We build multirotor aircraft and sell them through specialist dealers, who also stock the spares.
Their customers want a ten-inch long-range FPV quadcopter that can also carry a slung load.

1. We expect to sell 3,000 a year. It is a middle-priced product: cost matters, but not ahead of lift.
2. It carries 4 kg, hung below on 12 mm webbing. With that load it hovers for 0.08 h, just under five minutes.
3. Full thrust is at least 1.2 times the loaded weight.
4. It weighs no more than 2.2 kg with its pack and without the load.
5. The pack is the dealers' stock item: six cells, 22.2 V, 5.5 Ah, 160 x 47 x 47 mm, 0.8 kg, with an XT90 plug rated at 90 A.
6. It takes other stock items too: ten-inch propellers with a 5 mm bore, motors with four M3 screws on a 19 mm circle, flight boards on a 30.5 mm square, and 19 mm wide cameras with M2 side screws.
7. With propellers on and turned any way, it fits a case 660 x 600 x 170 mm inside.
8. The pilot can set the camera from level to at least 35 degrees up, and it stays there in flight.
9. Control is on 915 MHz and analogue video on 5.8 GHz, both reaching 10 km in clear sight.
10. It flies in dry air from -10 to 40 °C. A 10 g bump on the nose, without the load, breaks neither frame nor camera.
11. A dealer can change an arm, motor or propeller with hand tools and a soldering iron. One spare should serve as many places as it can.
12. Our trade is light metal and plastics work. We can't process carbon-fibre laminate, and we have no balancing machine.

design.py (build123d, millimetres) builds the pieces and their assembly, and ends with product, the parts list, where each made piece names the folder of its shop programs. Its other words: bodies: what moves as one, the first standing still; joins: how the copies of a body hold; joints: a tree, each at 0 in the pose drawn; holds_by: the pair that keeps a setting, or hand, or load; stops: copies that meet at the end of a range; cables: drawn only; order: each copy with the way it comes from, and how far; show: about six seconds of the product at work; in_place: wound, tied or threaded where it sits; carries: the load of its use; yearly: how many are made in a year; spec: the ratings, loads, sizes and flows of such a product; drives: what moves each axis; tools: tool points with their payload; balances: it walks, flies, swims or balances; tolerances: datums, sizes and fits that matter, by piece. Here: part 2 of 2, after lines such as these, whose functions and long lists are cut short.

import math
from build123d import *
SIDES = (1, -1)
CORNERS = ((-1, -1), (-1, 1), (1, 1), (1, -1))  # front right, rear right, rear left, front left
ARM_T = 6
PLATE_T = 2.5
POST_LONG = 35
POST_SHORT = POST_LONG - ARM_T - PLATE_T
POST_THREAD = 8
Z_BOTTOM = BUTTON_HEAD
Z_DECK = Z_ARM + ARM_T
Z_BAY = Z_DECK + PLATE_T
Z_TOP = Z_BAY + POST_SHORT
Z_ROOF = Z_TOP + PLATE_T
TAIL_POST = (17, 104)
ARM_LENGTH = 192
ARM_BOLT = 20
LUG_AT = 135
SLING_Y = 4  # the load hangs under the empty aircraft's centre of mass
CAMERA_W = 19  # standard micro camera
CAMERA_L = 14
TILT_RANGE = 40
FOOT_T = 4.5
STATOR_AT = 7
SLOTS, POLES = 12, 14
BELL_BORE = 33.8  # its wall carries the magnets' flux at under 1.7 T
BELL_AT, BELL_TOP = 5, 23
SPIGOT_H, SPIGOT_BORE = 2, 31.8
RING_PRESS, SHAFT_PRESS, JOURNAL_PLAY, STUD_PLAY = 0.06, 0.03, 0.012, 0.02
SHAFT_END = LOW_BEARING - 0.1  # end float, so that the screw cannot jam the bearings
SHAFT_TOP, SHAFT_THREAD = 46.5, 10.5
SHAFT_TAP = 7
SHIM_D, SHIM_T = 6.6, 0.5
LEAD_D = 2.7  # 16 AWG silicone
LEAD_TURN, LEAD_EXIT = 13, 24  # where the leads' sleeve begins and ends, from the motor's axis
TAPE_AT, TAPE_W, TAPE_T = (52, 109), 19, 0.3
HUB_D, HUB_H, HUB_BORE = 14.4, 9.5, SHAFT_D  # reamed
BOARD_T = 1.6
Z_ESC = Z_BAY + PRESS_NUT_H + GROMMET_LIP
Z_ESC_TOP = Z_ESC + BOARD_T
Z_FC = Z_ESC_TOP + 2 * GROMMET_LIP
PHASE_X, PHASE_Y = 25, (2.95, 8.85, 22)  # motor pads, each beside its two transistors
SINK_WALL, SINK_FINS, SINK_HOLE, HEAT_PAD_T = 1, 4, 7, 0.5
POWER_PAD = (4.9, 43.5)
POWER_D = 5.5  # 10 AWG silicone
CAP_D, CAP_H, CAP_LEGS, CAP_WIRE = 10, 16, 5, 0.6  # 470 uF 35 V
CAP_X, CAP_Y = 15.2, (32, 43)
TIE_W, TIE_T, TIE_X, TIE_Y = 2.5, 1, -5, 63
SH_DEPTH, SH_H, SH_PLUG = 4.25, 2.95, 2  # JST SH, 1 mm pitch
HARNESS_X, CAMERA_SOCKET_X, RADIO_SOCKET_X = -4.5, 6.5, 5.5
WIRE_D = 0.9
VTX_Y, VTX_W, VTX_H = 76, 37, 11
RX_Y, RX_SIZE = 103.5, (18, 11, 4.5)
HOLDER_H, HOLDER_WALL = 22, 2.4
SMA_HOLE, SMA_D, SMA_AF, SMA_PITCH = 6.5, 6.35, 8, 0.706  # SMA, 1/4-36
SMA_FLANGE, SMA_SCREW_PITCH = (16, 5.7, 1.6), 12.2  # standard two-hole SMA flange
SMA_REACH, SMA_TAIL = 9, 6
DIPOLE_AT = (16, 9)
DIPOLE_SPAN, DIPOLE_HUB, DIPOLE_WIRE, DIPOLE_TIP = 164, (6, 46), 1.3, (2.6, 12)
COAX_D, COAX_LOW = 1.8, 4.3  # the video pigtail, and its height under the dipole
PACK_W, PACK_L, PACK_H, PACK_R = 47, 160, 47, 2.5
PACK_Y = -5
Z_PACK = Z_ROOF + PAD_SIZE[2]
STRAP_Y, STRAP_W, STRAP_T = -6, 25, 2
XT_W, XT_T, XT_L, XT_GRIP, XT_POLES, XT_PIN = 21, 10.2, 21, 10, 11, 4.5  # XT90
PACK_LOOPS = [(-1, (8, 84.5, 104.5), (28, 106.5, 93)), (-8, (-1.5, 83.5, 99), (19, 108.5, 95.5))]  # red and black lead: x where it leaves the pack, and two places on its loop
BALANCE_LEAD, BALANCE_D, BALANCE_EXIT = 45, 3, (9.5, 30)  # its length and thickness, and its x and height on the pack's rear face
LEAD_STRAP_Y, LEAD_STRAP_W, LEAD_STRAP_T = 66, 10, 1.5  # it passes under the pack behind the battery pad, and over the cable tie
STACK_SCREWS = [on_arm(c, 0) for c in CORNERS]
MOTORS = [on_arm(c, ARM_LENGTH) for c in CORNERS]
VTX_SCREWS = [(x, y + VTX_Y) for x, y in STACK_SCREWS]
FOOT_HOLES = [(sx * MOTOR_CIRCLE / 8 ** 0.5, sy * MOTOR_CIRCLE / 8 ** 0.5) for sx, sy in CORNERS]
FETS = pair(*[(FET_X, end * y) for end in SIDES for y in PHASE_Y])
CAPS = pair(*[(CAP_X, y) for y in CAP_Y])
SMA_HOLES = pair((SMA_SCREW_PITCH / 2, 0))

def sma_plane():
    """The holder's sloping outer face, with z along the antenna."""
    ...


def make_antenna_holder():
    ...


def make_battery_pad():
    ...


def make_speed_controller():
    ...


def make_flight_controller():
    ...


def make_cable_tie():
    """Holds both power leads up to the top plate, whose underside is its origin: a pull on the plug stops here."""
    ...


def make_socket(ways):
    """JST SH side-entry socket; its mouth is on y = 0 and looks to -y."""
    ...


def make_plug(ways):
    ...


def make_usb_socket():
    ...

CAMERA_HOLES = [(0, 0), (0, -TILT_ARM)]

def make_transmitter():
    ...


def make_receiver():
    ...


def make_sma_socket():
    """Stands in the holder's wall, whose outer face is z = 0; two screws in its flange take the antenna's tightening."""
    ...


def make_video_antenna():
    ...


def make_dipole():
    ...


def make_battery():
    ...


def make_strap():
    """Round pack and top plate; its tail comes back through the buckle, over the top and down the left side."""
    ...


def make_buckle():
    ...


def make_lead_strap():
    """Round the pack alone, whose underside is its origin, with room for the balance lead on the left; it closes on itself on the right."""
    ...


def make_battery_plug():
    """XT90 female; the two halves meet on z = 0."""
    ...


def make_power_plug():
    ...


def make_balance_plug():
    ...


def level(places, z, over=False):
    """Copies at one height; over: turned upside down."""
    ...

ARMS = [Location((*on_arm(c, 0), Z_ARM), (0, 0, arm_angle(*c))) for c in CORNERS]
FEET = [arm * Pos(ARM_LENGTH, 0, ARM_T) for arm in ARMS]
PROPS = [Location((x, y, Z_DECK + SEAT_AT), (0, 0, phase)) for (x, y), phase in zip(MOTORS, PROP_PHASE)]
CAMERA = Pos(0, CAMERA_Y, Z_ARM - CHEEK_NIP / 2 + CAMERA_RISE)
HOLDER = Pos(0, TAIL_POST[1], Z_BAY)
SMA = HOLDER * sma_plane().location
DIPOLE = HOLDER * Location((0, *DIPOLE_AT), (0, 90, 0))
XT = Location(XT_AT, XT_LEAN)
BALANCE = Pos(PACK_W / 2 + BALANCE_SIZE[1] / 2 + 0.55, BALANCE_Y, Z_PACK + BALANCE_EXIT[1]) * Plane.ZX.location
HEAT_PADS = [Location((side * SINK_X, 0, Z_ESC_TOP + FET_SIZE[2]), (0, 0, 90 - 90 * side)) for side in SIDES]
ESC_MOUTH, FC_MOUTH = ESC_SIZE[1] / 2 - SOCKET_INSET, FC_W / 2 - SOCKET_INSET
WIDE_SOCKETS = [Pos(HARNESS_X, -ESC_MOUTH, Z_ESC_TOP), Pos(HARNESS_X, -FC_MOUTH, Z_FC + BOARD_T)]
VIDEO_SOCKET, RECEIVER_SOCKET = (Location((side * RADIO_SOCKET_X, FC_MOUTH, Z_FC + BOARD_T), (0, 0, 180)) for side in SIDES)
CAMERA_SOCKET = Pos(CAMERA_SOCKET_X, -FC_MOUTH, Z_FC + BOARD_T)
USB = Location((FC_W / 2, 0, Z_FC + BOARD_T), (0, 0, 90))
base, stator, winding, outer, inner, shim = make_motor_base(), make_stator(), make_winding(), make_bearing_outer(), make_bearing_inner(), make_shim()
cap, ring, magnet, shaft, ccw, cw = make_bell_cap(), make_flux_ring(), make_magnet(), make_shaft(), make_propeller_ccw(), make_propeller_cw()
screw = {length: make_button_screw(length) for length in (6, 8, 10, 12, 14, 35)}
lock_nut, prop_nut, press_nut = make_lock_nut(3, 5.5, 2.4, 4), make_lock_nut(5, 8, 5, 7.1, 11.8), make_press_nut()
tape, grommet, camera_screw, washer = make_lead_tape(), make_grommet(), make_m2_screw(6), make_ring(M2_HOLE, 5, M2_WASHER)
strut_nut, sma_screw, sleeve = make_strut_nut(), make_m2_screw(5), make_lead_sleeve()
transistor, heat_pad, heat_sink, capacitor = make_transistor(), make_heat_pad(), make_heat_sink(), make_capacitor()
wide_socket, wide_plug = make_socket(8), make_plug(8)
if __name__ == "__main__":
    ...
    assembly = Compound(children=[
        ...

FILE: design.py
        *[foot * shaft for foot in FEET],  # Motor shaft
        *[foot * cap for foot in FEET],  # Bell cap
        *[foot * ring for foot in FEET],  # Flux ring
        *[foot * Rot(0, 0, k * 360 / POLES) * magnet for foot in FEET for k in range(0, POLES, 2)],  # Magnet
        *[foot * Rot(0, 0, k * 360 / POLES) * magnet for foot in FEET for k in range(1, POLES, 2)],  # South magnet
        *[foot * Pos(0, 0, SHAFT_END - SHIM_T) * shim for foot in FEET],  # Shim
        *[foot * Location((0, 0, SHAFT_END - SHIM_T), (180, 0, 0)) * screw[6] for foot in FEET],  # Shaft screw
        *[place * ccw for place in PROPS[::2]],  # Propeller CCW
        *[place * cw for place in PROPS[1::2]],  # Propeller CW
        *[place * Pos(0, 0, HUB_H) * prop_nut for place in PROPS],  # Propeller nut
        *[place * Pos(along, 0, 0) * tape for place in ARMS for along in TAPE_AT],  # Lead tape
        Pos(0, 0, Z_ESC) * make_speed_controller(),  # Speed controller-1
        Pos(0, 0, Z_FC) * make_flight_controller(),  # Flight controller-1
        *[place * grommet for place in level(STACK_SCREWS, Z_ESC) + level(STACK_SCREWS, Z_FC)],  # Grommet
        *[place * wide_socket for place in WIDE_SOCKETS],  # Harness socket
        *[place * wide_plug for place in WIDE_SOCKETS],  # Harness plug
        RECEIVER_SOCKET * make_socket(4),  # Signal socket-1
        RECEIVER_SOCKET * make_plug(4),  # Signal plug-1
        CAMERA_SOCKET * make_socket(5),  # Camera socket-1
        CAMERA_SOCKET * make_plug(5),  # Camera plug-1
        VIDEO_SOCKET * make_socket(6),  # Video socket-1
        VIDEO_SOCKET * make_plug(6),  # Video plug-1
        USB * make_usb_socket(),  # USB socket-1
        *[place * transistor for place in level(FETS, Z_ESC_TOP)],  # Upper transistor
        *[place * heat_pad for place in HEAT_PADS],  # Heat pad
        *[place * Pos(0, 0, HEAT_PAD_T) * heat_sink for place in HEAT_PADS],  # Heat sink
        *[place * capacitor for place in level(CAPS, Z_ESC_TOP)],  # Capacitor
        Pos(TIE_X, TIE_Y, Z_TOP) * make_cable_tie(),  # Cable tie-1
        Pos(0, VTX_Y, Z_BAY) * make_transmitter(),  # Video transmitter-1
        *[place * screw[6] for place in level(VTX_SCREWS, Z_DECK, True)],  # Transmitter screw
        Pos(0, RX_Y, Z_BAY) * make_receiver(),  # Receiver-1
        HOLDER * make_antenna_holder(),  # Antenna holder-1
        SMA * make_sma_socket(),  # SMA socket-1
        *[SMA * place * sma_screw for place in level(SMA_HOLES, 0)],  # SMA screw
        SMA * make_video_antenna(),  # Video antenna-1
        DIPOLE * make_dipole(),  # Dipole-1
        Pos(0, PACK_Y, Z_ROOF) * make_battery_pad(),  # Battery pad-1
        Pos(0, PACK_Y, Z_PACK) * make_battery(),  # Battery-1
        Pos(0, STRAP_Y, Z_TOP) * make_strap(),  # Strap-1
        Pos(0, STRAP_Y, Z_TOP) * make_buckle(),  # Buckle-1
        XT * make_battery_plug(),  # Battery plug-1
        XT * make_power_plug(),  # Power plug-1
        BALANCE * make_balance_plug(),  # Balance plug-1
        Pos(0, LEAD_STRAP_Y, Z_PACK) * make_lead_strap(),  # Lead strap-1
    ])


# ---- Product

ROTORS = ("front right rotor", "rear right rotor", "rear left rotor", "front left rotor")
SPIN = (1, -1, 1, -1)
PROPELLERS = ("Propeller CCW-1", "Propeller CW-1", "Propeller CCW-2", "Propeller CW-2")
MAGNETS = ("Magnet", "South magnet")  # north and south pole inward, in turn round the bell
X, Z = [1, 0, 0], [0, 0, 1]
ABOVE, BELOW, AHEAD, BEHIND = [0, 0, 1], [0, 0, -1], [0, -1, 0], [0, 1, 0]
ALONG_ANTENNA = list(sma_plane().z_dir)


def copies(name, first, last=None):
    return [f"{name}-{k}" for k in range(first, (last or first) + 1)]


def share(name, k, count):
    """The copies of a piece that belong to motor k."""
    return copies(name, (k - 1) * count + 1, k * count)


def magnets(k):
    return [copy for name in MAGNETS for copy in share(name, k, POLES // 2)]


def put(names, way, travel):
    return {"put": [names] if isinstance(names, str) else names, "from": way, "travel": travel}


def point(place, at, way=None, body="frame"):
    """A point of a cable, and its direction there, given on a placed piece."""
    start = (place * Pos(*at)).position
    return [body, [round(v, 2) for v in start], [round(v, 3) for v in ((place * Pos(*(Vector(at) + Vector(way)))).position - start).normalized()]]


def free(at, way):
    return point(Location(), at, way)


def cable(d, colour, *through):
    return {"d": d, "finish": f"{colour} plastic", "through": list(through)}


def motor_leads(k):
    (sx, sy), leads = CORNERS[k], []
    for n, (pad, heading) in enumerate(zip(PHASE_Y, (2.2, 2, 1))):
        across, low, inward = (n - 1) * LEAD_D * sx * sy, ARM_T + LEAD_D / 2 + 0.05, (-1, 0, 0)
        leads.append(cable(LEAD_D, "black", point(ARMS[k], (ARM_LENGTH - LEAD_EXIT, across, low + 0.3), inward),
                           point(ARMS[k], (LUG_AT, across + 0.6 * sx * sy, low), inward),  # clear of the strut's foot
                           *[point(ARMS[k], (along + side * TAPE_W / 2, across, low), inward) for along in TAPE_AT[::-1] for side in SIDES],
                           point(ARMS[k], (ARM_BOLT + 9, across - (2 - n) * sx * sy, ARM_T + PLATE_T + 3.5), (-1, (n - 2) * 0.2 * sx * sy, 0.6)),
                           free((sx * PHASE_X, sy * pad, Z_ESC_TOP + LEAD_D / 2), (-sx, -heading * sy, -0.3))))
    return leads


def plug_wire(socket, ways, n, outward=True):
    return point(socket, (n - (ways - 1) / 2, -SH_PLUG, SH_H / 2), (0, -1 if outward else 1, 0))


def power_leads():
    """The pack's own soft silicone leads loop at two diameters' radius; the aircraft's are held by the cable tie."""
    leads, end, top, tied = [], PACK_Y + PACK_L / 2, Z_PACK + PACK_H, Z_TOP - POWER_D / 2
    for side, colour, (start, rising, falling) in zip(SIDES, ("red", "black"), PACK_LOOPS):
        pole, x, pad = side * XT_POLES / 2, TIE_X + side * POWER_D / 2, side * POWER_PAD[0]
        leads.append(cable(POWER_D, colour, free((start, end, top - PACK_R), (0.1, 0.55 - 0.15 * side, 1)), free(rising, (1, 0.85, 0.55)), free(falling, (0.2, 0.45, -1)),
                           point(XT, (pole, 0, XT_GRIP + 3), BELOW)))
        leads.append(cable(POWER_D, colour, point(XT, (pole, 0, -XT_L - 3), BELOW), free((x + side - 1.7, 78.5 + side / 2, tied + 1.2 - side / 4), (0.05 - 0.15 * side, -1, side / 25 - 0.34)), free((x, TIE_Y, tied), AHEAD),
                           free((0.75 * x + 0.25 * pad, POWER_PAD[1] + 8, tied - 3.7), ((pad - x) / 20, -1, -0.75)), free((pad, POWER_PAD[1], Z_ESC_TOP), ((pad - x) / 20, -0.3, -1))))
    return leads


def balance_lead():
    """It turns round the pack's rear left edge and runs forward under its strap."""
    (x, high), side, end = BALANCE_EXIT, (PACK_W + BALANCE_D) / 2 + 0.05, PACK_Y + PACK_L / 2
    z, bend = Z_PACK + high, (side - x) / 2
    turn = [free((x + bend * (1 - math.cos(a)), end + bend * math.sin(a), z), (math.sin(a), math.cos(a), 0)) for a in (k * math.pi / 4 for k in range(5))]
    return cable(BALANCE_D, "black", *turn, *[free((side, LEAD_STRAP_Y + s * LEAD_STRAP_W / 2, z), AHEAD) for s in SIDES], point(BALANCE, (0, 0, 0), BELOW))


def coax_leads():
    y, low = TAIL_POST[1] + DIPOLE_AT[0], Z_BAY + COAX_LOW
    return [cable(COAX_D, "brown", free((0, VTX_Y + VTX_W / 2 + 3, Z_BAY + VTX_H - 4.5), BEHIND), free((0, RX_Y + 4, Z_BAY + 6), (0, 1, -0.12)), free((0, y, low), BEHIND),
                  free((0, y + 3.9, low), BEHIND), point(SMA, (0, 0, -HOLDER_WALL - SMA_TAIL), Z)),
            cable(1.1, "black", free((7, RX_Y + RX_SIZE[1] / 2, Z_BAY + 3), BEHIND), free((3, y - DIPOLE_HUB[0] / 2, Z_BAY + DIPOLE_AT[1]), (-0.6, 1, 0.7)))]


def signal_wires():
    wires, lane, high = [], CAP_X - CAP_D / 2 - 1, Z_FC + BOARD_T  # the rear wires pass between the capacitors and the power leads
    for n, colour in enumerate(("red", "black", "yellow", "white", "orange", "green", "blue", "purple")):
        x, y, z, bow = HARNESS_X + n - 3.5, -ESC_MOUTH - SH_PLUG, high + SH_H / 2, (Z_FC - Z_ESC) / 2
        wires.append(cable(WIRE_D, colour, plug_wire(WIDE_SOCKETS[0], 8, n), free((x, y - bow, z - bow), Z), free((x, y, z), BEHIND), plug_wire(WIDE_SOCKETS[1], 8, n, False)))
    for n, colour in enumerate(("red", "black", "yellow", "white", "black")):
        x = n - 2
        wires.append(cable(WIRE_D, colour, plug_wire(CAMERA_SOCKET, 5, n), free((x + 3, -55, Z_BAY), AHEAD), free((x, -75, Z_BAY + 10), AHEAD),
                           point(CAMERA, (x, CAMERA_L / 2, 4), AHEAD, "camera")))
    for n, colour in enumerate(("red", "black", "yellow", "white")):
        x = n - 1.5
        wires.append(cable(WIRE_D, colour, plug_wire(RECEIVER_SOCKET, 4, n), free((-lane, CAP_Y[0] + 5, high + x), BEHIND), free((-lane, CAP_Y[1], high + x), BEHIND),
                           free((-12 - x, 60, high - 1), BEHIND), free((-8 - x, VTX_Y + VTX_W / 2, Z_BAY + VTX_H + 2), (0.2, 1, -0.1)),
                           free((-5 - x, RX_Y - 2, Z_BAY + RX_SIZE[2]), BELOW)))
    for n, colour in enumerate(("red", "red", "black", "black", "yellow", "white")):
        x = 2.5 - n
        wires.append(cable(WIRE_D, colour, plug_wire(VIDEO_SOCKET, 6, n), free((lane, CAP_Y[0] + 5, high - 1 - x), (0, 1, -0.2)), free((lane, CAP_Y[1], high - 2 - x), (0, 1, -0.2)),
                           free((x + 11, VTX_Y - VTX_W / 2, Z_BAY + 6), BEHIND)))
    return wires


def motor_steps(k):
    return [{"group": f"bell {k}", "steps": [{"put": [f"Bell cap-{k}"]}, put(f"Motor shaft-{k}", BELOW, 30), put(f"Flux ring-{k}", BELOW, 30),
                                             *[put(share(name, k, POLES // 2), BELOW, 25) for name in MAGNETS]]},
            {"group": f"motor {k}", "steps": [
                {"put": [f"Motor base-{k}"]},
                put([f"Bearing outer ring-{2 * k - 1}", f"Bearing inner ring-{2 * k - 1}"], BELOW, 10), put([f"Bearing outer ring-{2 * k}", f"Bearing inner ring-{2 * k}"], ABOVE, 10),
                put([f"Stator-{k}", f"Winding-{k}", f"Lead sleeve-{k}"], ABOVE, 25), put(f"@bell {k}", ABOVE, 25), put(f"Shim-{k}", BELOW, 5), put(f"Shaft screw-{k}", BELOW, 10)]}]


def frame_steps():
    """The first arm's two screws line up both plates. They stay a turn loose while each further arm slides into the key's notch and is screwed; then each post is held and screwed in turn."""
    steps = [{"put": ["Bottom plate-1"]}, put("Arm key-1", ABOVE, 10), put("Arm-1", ABOVE, 10), put("@deck", ABOVE, 10)]
    for k, arm in enumerate(ARMS, 1):
        steps += [put(f"Arm-{k}", point(arm, (0, 0, 0), X)[2], 45)] * (k > 1) + [put(f"Arm screw-{k}", BELOW, 18), put(f"Stack screw-{k}", BELOW, 38)]
    steps += [put(copies("Strut", 1, 2), ABOVE, 10), put(copies("Strut screw", 1, 8), ABOVE, 18), put(copies("Strut nut", 1, 8), BELOW, 8)]
    return steps + [step for k, post in enumerate(POSTS, 1) for step in (put(post, ABOVE, 10), put(f"Post screw-{k}", BELOW, 10))]


def motor_joins(k):
    return [*[[ring, f"Motor base-{k}", "press"] for ring in share("Bearing outer ring", k, 2)],  # with retaining compound too, as the seat loosens when hot
            [f"Stator-{k}", f"Motor base-{k}", "glue"], [f"Motor shaft-{k}", f"Bell cap-{k}", "press"], [f"Bell cap-{k}", f"Flux ring-{k}", "press"],
            *[[magnet, f"Flux ring-{k}", "glue"] for magnet in magnets(k)], *[[tape, f"Arm-{k}", "glue"] for tape in share("Lead tape", k, 2)]]


def thread_locks():
    """Medium thread lock on each screw that has no spring washer; a key still undoes it."""
    pairs = [*zip(copies("Post screw", 1, 16), 2 * POSTS), *zip(copies("Stack screw", 1, 4) + copies("Arm screw", 1, 4), copies("Press nut", 1, 8)),
             *zip(copies("Strut screw", 1, 8), copies("Strut nut", 1, 8)), *zip(copies("Shaft screw", 1, 4), copies("Motor shaft", 1, 4)), *zip(copies("SMA screw", 1, 2), 2 * ["SMA socket-1"]),
             *[(screw, f"Motor base-{k}") for k in FOUR for screw in share("Motor screw", k, 4)], *[(screw, "Video transmitter-1") for screw in copies("Transmitter screw", 1, 4)]]
    return [[screw, nut, "glue"] for screw, nut in pairs]


def thread(male, d, pitch, start, end):
    return {"male": male, "d": d, "pitch": pitch, "from": list(start), "to": list(end)}


def made(folder, material, finish, **more):
    return {"folder": folder, "material": material, "finish": finish, **more}


def bought(name, material, finish, grams, **more):
    return {"bought": name, "material": material, "finish": finish, "grams": grams, **more}


def laminate(folder):
    return made(folder, "phenolic laminate", "#323238 plastic")


def thrust_plate(folder, grade):
    return made(folder, f"aluminium {grade}", "#323238 anodised")


def black_screw(length):
    return {"bought": f"ISO7380 M3x{length}", "finish": "blackened steel"}


def post_threads(length):
    return [thread(False, 3, 0.5, (0, 0, 0), (0, 0, POST_THREAD)), thread(False, 3, 0.5, (0, 0, length), (0, 0, length - POST_THREAD))]


WOUND_STATOR = "frameless brushless motor stator 3115, wound, 12 slots, 900 KV, 25.2 V 60 A"
WEBBING = "hook-and-loop strap 25 x 300 with steel buckle"
FC_SOCKETS = ["Harness socket-2", "Signal socket-1", "Camera socket-1", "Video socket-1", "USB socket-1"]
POSTS = copies("Nose post", 1, 2) + copies("Bay post", 1, 6)
ESC_PARTS = ["Harness socket-1", *copies("Upper transistor", 1, 12), *copies("Capacitor", 1, 4)]
FOUR = range(1, 5)

product = {
    "name": "Ten-inch long-range FPV quadcopter",
    "yearly": 3000,
    "balances": True,
    "pieces": {
        "Bottom plate": thrust_plate("bottom_plate", "6061-T6"), "Arm": thrust_plate("arm", "7075-T6"), "Deck": thrust_plate("deck", "6061-T6"),
        "Arm key": thrust_plate("arm_key", "6061-T6"), "Strut": laminate("strut"), "Top plate": laminate("top_plate"), "Cheek": laminate("cheek"),
        "Nose post": made("nose_post", "aluminium 6061-T6", "aluminium", threads=post_threads(POST_LONG)),
        "Bay post": made("bay_post", "aluminium 6061-T6", "aluminium", threads=post_threads(POST_SHORT)),
        "Nose bumper": made("nose_bumper", "TPU", "#303036 plastic"),
        "Antenna holder": made("antenna_holder", "TPU", "#303036 plastic"),
        "Battery pad": made("battery_pad", "rubber EPDM", "black rubber"),
        "Motor base": made("motor_base", "aluminium 7075-T6", "#3a3a42 anodised", threads=[thread(False, 3, 0.5, (x, y, 0), (x, y, FOOT_T)) for x, y in FOOT_HOLES]),
        "Bell cap": made("bell_cap", "aluminium 7075-T6", "#c9a02c anodised"),
        "Flux ring": made("flux_ring", "mild steel S235", "#34323c paint"),
        "Motor shaft": made("motor_shaft", "stainless steel 420", "stainless steel", threads=[thread(True, 5, 0.8, (0, 0, SHAFT_TOP), (0, 0, SHAFT_TOP - SHAFT_THREAD)),
                                                                                              thread(False, 3, 0.5, (0, 0, SHAFT_END), (0, 0, SHAFT_END + SHAFT_TAP))]),
        "Propeller CCW": made("propeller_ccw", "PA6-GF30", "#4a504f plastic"),
        "Propeller CW": made("propeller_cw", "PA6-GF30", "#4a504f plastic"),
        "Speed controller": made("speed_controller", "FR4", "black plastic"),
        "Flight controller": made("flight_controller", "FR4", "black plastic"),
        "Heat sink": made("heat_sink", "aluminium 6063-T6", "black anodised"),
        "Heat pad": made("heat_pad", "rubber", "grey rubber"),  # ceramic-filled acrylic rubber, 3 W/mK, insulating and self-adhesive on both faces
        "Upper transistor": bought("MOSFET CSD18509Q5B, 40 V 1.2 mOhm, SON 5 x 6", "epoxy and copper", "black plastic", 0.1),
        "Stator": bought(WOUND_STATOR, "silicon steel", "#33402f paint", 38),
        "Winding": bought(WOUND_STATOR, "enamelled copper", "copper", 18),
        "Lead sleeve": bought(WOUND_STATOR, "polyolefin", "black plastic", 0.3),
        **{name: bought(f"arc magnet N52H, 16.88 x 15.85 radii, 21.5 degrees, 14 long, {pole} pole inside", "neodymium", "nickel", 0.66) for name, pole in zip(MAGNETS, ("north", "south"))},
        "Bearing outer ring": {"bought": "BEARING 685"},
        "Bearing inner ring": {"bought": "BEARING 685"},
        "Shim": bought("brass shim washer 3.2 x 6.6 x 0.5", "brass", "brass", 0.1),
        "Shaft screw": black_screw(6), "Transmitter screw": black_screw(6), "Motor screw": black_screw(10), "Stack screw": black_screw(35),
        "Post screw": {"bought": "ISO7380 M3x8", "finish": "zinc steel"}, "Arm screw": black_screw(14), "Strut screw": {"bought": "ISO7380 M3x12", "finish": "zinc steel"},
        "Camera screw": {"bought": "ISO4762 M2x6"}, "Camera washer": {"bought": "DIN137 M2"}, "SMA screw": {"bought": "ISO4762 M2x5"},
        "Press nut": {"bought": "CLINCH M3"},
        "Lock nut": {"bought": "ISO10511 M3", "finish": "blackened steel"}, "Strut nut": {"bought": "ISO4032 M3", "finish": "blackened steel"},
        "Propeller nut": bought("flanged nylon-insert lock nut M5, DIN 6926", "steel", "blackened steel", 2.2, threads=[thread(False, 5, 0.8, (0, 0, 0), (0, 0, 5))]),
        "Lead tape": bought("cloth harness tape, 19 wide", "fabric", "#4c4c54 fabric", 0.3, flexible=True),
        "Grommet": bought("silicone stack grommet M3 for a 4 mm hole", "silicone", "#b3203a rubber", 0.2),
        "Harness socket": bought("JST SH socket SM08B-SRSS-TB", "nylon and brass", "white plastic", 0.2),
        "Harness plug": bought("JST SH plug SHR-08V-S", "nylon and brass", "white plastic", 0.1),
        "Signal socket": bought("JST SH socket SM04B-SRSS-TB", "nylon and brass", "white plastic", 0.1),
        "Signal plug": bought("JST SH plug SHR-04V-S", "nylon and brass", "white plastic", 0.1),
        "Camera socket": bought("JST SH socket SM05B-SRSS-TB", "nylon and brass", "white plastic", 0.12),
        "Camera plug": bought("JST SH plug SHR-05V-S", "nylon and brass", "white plastic", 0.1),
        "Video socket": bought("JST SH socket SM06B-SRSS-TB", "nylon and brass", "white plastic", 0.15),
        "Video plug": bought("JST SH plug SHR-06V-S", "nylon and brass", "white plastic", 0.1),
        "USB socket": bought("USB-C socket, 16 pins", "stainless steel", "stainless steel", 0.6),
        "Capacitor": bought("hybrid polymer capacitor 470 uF 35 V, 10 x 16, 10 mOhm, 6 A ripple", "aluminium", "aluminium", 2),
        "Cable tie": bought("cable tie 2.5 x 100, nylon, 80 N", "pa66", "black plastic", 0.3, flexible=True),
        "Camera": bought("micro FPV camera 19 x 19, analogue, 5 V 0.2 A", "plastic and glass", "#26262b plastic", 9,
                         threads=[thread(False, 2, 0.4, (s * CAMERA_W / 2, y, z), (s * (CAMERA_W / 2 - 4), y, z)) for s in SIDES for y, z in CAMERA_HOLES]),
        "Video transmitter": bought("video transmitter 5.8 GHz 2.5 W in a finned case, 9 V 1.2 A", "aluminium", "black anodised", 24,
                                    threads=[thread(False, 3, 0.5, (x, y, 0), (x, y, 6)) for x, y in STACK_SCREWS]),
        "Receiver": bought("radio receiver 915 MHz, 5 V 0.1 A, sleeved, on foam tape", "circuit board", "black plastic", 1.5),
        "SMA socket": bought("SMA socket with a tapped two-hole flange, on an MMCX pigtail", "brass", "gold", 3.5,
                             threads=[thread(True, SMA_D, SMA_PITCH, (0, 0, SMA_REACH), (0, 0, 1)),
                                      *[thread(False, 2, 0.4, (x, y, -HOLDER_WALL), (x, y, -HOLDER_WALL - SMA_FLANGE[2])) for x, y in SMA_HOLES]]),
        "Video antenna": bought("circular antenna 5.8 GHz on a stiff stem, SMA", "coaxial cable and plastic", "#22242e plastic", 13,
                                threads=[thread(False, SMA_D, SMA_PITCH, (0, 0, SMA_REACH - 5), (0, 0, SMA_REACH))]),
        "Dipole": bought("T dipole antenna 915 MHz", "wire and plastic", "black plastic", 3.5),
        "Battery": bought("lithium polymer battery pack 6S 22.2 V 5500 mAh 60C", "lithium polymer cells", "#4b4956 plastic", 790),
        "Strap": bought(WEBBING, "fabric", "#232326 fabric", 9),
        "Buckle": bought(WEBBING, "steel", "nickel", 2.5),
        "Lead strap": bought("hook-and-loop cable strap 10 x 240", "fabric", "#232326 fabric", 2.5, flexible=True),
        "Battery plug": bought("XT90 plug, female, 90 A", "nylon and brass", "#e8a81c plastic", 8),
        "Power plug": bought("XT90 plug, male, 90 A", "nylon and brass", "#e8a81c plastic", 7),
        "Balance plug": bought(f"JST XH balance plug, 7 ways, on the pack's {BALANCE_LEAD} mm lead", "nylon and brass", "black plastic", 0.8),
    },
    "bodies": {
        "frame": ["Bottom plate-1"],
        **{name: [*[f"{piece}-{k}" for piece in ("Motor shaft", "Bell cap", "Flux ring", "Shim", "Shaft screw", "Propeller nut")], PROPELLERS[k - 1],
                  *magnets(k), *share("Bearing inner ring", k, 2)] for k, name in enumerate(ROTORS, 1)},
        "camera": ["Camera-1", *copies("Camera screw", 1, 4), *copies("Camera washer", 1, 4)],
    },
    "joins": [
        *[join for k in FOUR for join in motor_joins(k)], *thread_locks(),
        *[[nut, "Deck-1", "press"] for nut in copies("Press nut", 1, 8)],
        ["Arm key-1", "Bottom plate-1", "glue"],
        *[[part, "Speed controller-1", "solder"] for part in ESC_PARTS],
        *[[f"Heat pad-{k}", part, "glue"] for k in (1, 2) for part in (f"Heat sink-{k}", *copies("Upper transistor", 1, 12)[k - 1::2])],
        *[[part, "Flight controller-1", "solder"] for part in FC_SOCKETS],
        # Plugs hold by their own ribs and contact springs, and pull out by hand
        *[[f"{kind} plug-{k}", f"{kind} socket-{k}", "press"] for kind, count in (("Harness", 2), ("Signal", 1), ("Camera", 1), ("Video", 1)) for k in range(1, count + 1)],
        ["Battery plug-1", "Power plug-1", "press"],
        *[[f"Nose bumper-{k}", f"Nose post-{k}", "press"] for k in (1, 2)], ["Dipole-1", "Antenna holder-1", "press"], ["Cable tie-1", "Top plate-1", "tie"],
        ["Receiver-1", "Deck-1", "glue"], ["Battery pad-1", "Top plate-1", "glue"],  # both are self-adhesive
        ["Strap-1", "Battery-1", "tie"], ["Strap-1", "Top plate-1", "tie"],  # drawn tight through the buckle and closed by hook and loop
        ["Lead strap-1", "Battery-1", "tie"],
    ],
    # The cap's spigot stands 0.03 to 0.07 over the flux ring's bore: it still grips at -20 C, and does not stretch the ring at 90 C.
    "tolerances": {"Bell cap": {"features": [{"at": [(BELL_BORE + RING_PRESS) / 2, 0, BELL_TOP - SPIGOT_H / 2], "size": "h6"}]},
                   "Flux ring": {"features": [{"at": [BELL_BORE / 2, 0, BELL_TOP - SPIGOT_H / 2], "size": "JS7"}]}},
    "joints": [
        *[{"name": name, "type": "hinge", "on": "frame", "moves": name, "at": [x, y, Z_DECK + STATOR_AT], "axis": [0, 0, spin]} for name, (x, y), spin in zip(ROTORS, MOTORS, SPIN)],
        {"name": "camera tilt", "type": "hinge", "on": "frame", "moves": "camera", "at": list(CAMERA.position), "axis": [-1, 0, 0], "range": [0, TILT_RANGE],
         "holds_by": ["Camera washer-1", "Cheek-1"]},  # set by hand with the four screws eased, then clamped by them
    ],
    "stops": [{"joint": "camera tilt", "at": angle, "between": ["Camera screw-2", "Cheek-1"]} for angle in (0, TILT_RANGE)],
    # Direct drive at 900 KV, 10.6 mN m an ampere. Loaded hover takes 0.27 N m, 25 A in the bridge, and 8,700 rpm; at 0.64 N m a propeller turns 13,500 rpm and lifts 35 N.
    # Rated is one bridge's 60 A, which its motor bears for a minute or so, and peak its 65 A burst. All four motor processors read the shunts, and hold the pack's current
    # to the XT90's 90 A: all at once, the motors give 0.38 N m each, and 1.35 times the loaded weight in thrust.
    "drives": [{"joint": name, "by": [f"Stator-{k}", magnets(k)[0]], "rated": 0.64, "peak": 0.69, "speed": 81000, "brake": False} for k, name in enumerate(ROTORS, 1)],
    "tools": [{"on": "Bottom plate-1", "at": [0, SLING_Y, Z_BOTTOM], "payload_kg": 4}],
    "carries": [{"on": ["Bottom plate-1"], "newtons": 40}],
    # Rails: VBAT 22.2 V (25.2 full) from the pack by XT90 and 10 AWG to the speed controller; 53 A in loaded hover, limited to 90 A.
    #   On the speed controller: 10 V 0.1 A for the gate drivers, 3.3 V 0.1 A for the four motor processors.
    #   On the flight controller, from VBAT by a 2 A fuse and the eight-way harness, 0.8 A at most: 9 V 1.2 A, 5 V 0.5 A, and from 5 V or USB, each by a diode, 4.6 V 0.3 A and 3.3 V 0.2 A.
    # The pack and the motors' supply have no fuse or cut-off, which would drop the aircraft: the current limit guards plug and leads, and the flight controller warns the pilot of a low pack.
    # Motors: one three-phase bridge of 40 V transistors each, by three 16 AWG leads. No brake or encoder: the bridge brakes, and reads the idle phase.
    # Harness: VBAT, ground, current, telemetry and four throttle lines, each through 680 ohms. Camera: 5 V, ground, video, menu and its ground, by Camera plug-1.
    # Video transmitter: 9 V and ground on two 1 A pins each, video and control, by Video plug-1; coaxial pigtail to the SMA socket.
    # Receiver: 4.6 V, ground and a serial pair, by Signal plug-1; coaxial lead to the dipole. Gyro and barometer are on the flight controller.
    # Harness, transmitter, camera and receiver have plugs of 8, 6, 5 and 4 ways, so that they cannot be swapped.
    # Stop: the arming switch of the pilot's radio, or loss of signal, turns all bridges off; the XT90 isolates.
    "cables": [
        *[lead for k in range(4) for lead in motor_leads(k)], *power_leads(), *signal_wires(),
        # The seven wires of the balance lead are one bundle
        balance_lead(),
        *coax_leads(),
    ],
    "order": [
        *[step for k in FOUR for step in motor_steps(k)],
        {"group": "deck", "steps": [{"put": ["Deck-1"]}, put(copies("Press nut", 1, 8), ABOVE, 5)]},
        {"group": "speed controller", "steps": [{"put": ["Speed controller-1"]}, put(ESC_PARTS, ABOVE, 5), put(copies("Grommet", 1, 4), ABOVE, 10),
                                                put(copies("Heat pad", 1, 2), ABOVE, 5), put(copies("Heat sink", 1, 2), ABOVE, 5)]},
        {"group": "flight controller", "steps": [{"put": ["Flight controller-1"]}, put(FC_SOCKETS, ABOVE, 5), put(copies("Grommet", 5, 8), ABOVE, 10)]},
        {"group": "nose", "steps": [{"put": ["Camera-1"]}, *[step for k, way in ((1, X), (2, [-1, 0, 0])) for step in (
            put(f"Cheek-{k}", way, 10), put(share("Camera washer", k, 2), way, 10), put(share("Camera screw", k, 2), way, 10))]]},
        {"group": "tail", "steps": [{"put": ["Antenna holder-1"]}, put("SMA socket-1", [-v for v in ALONG_ANTENNA], 25), put(copies("SMA screw", 1, 2), ALONG_ANTENNA, 8),
                                    put("Dipole-1", X, 100)]},
        *frame_steps(),
        *[step for k in FOUR for step in (put(f"@motor {k}", ABOVE, 10), put(share("Motor screw", k, 4), BELOW, 14))],
        put("@speed controller", ABOVE, 25), {"put": copies("Lead tape", 1, 8), "in_place": "wound"},
        put("@flight controller", ABOVE, 15), put(copies("Lock nut", 1, 4), ABOVE, 8),
        put([*copies("Harness plug", 1, 2), "Camera plug-1"], AHEAD, 5), put(["Video plug-1", "Signal plug-1"], BEHIND, 5),
        put(["Video transmitter-1", "Receiver-1"], ABOVE, 25), put(copies("Transmitter screw", 1, 4), BELOW, 8),
        put("@tail", ABOVE, 30), put("@nose", ABOVE, 40), put(copies("Nose bumper", 1, 2), ABOVE, 40),
        put("Top plate-1", ABOVE, 10), put(copies("Post screw", 9, 16), ABOVE, 10), {"put": ["Cable tie-1"], "in_place": "tied"}, put("Video antenna-1", ALONG_ANTENNA, 10),
        put("Battery pad-1", ABOVE, 10), put("Battery-1", ABOVE, 10), put("Buckle-1", [-1, 0, 0], 10), {"put": ["Strap-1"], "in_place": "tied"},
        put("Power plug-1", BEHIND, 20), put("Battery plug-1", point(XT, (0, 0, 0), Z)[2], 14), put("Balance plug-1", X, 20), {"put": ["Lead strap-1"], "in_place": "tied"},
        put(list(PROPELLERS), ABOVE, 20), put(copies("Propeller nut", 1, 4), ABOVE, 10),
    ],
    "show": [
        {"move": {"camera tilt": 30}, "seconds": 1},
        {"move": {name: 360 for name in ROTORS}, "seconds": 1.5},
        {"move": {name: 2880 for name in ROTORS}, "seconds": 3, "steady": True},
        {"move": {"camera tilt": 0, **{name: 3240 for name in ROTORS}}, "seconds": 1},
    ],
    "spec": {"grams": 1750, "volts": 22.2, "watts": 1180, "run_hours": 0.08, "mates": [["Motor base-1", "PCD 19"], ["Flight controller-1", "holes 30.5"]]},
}
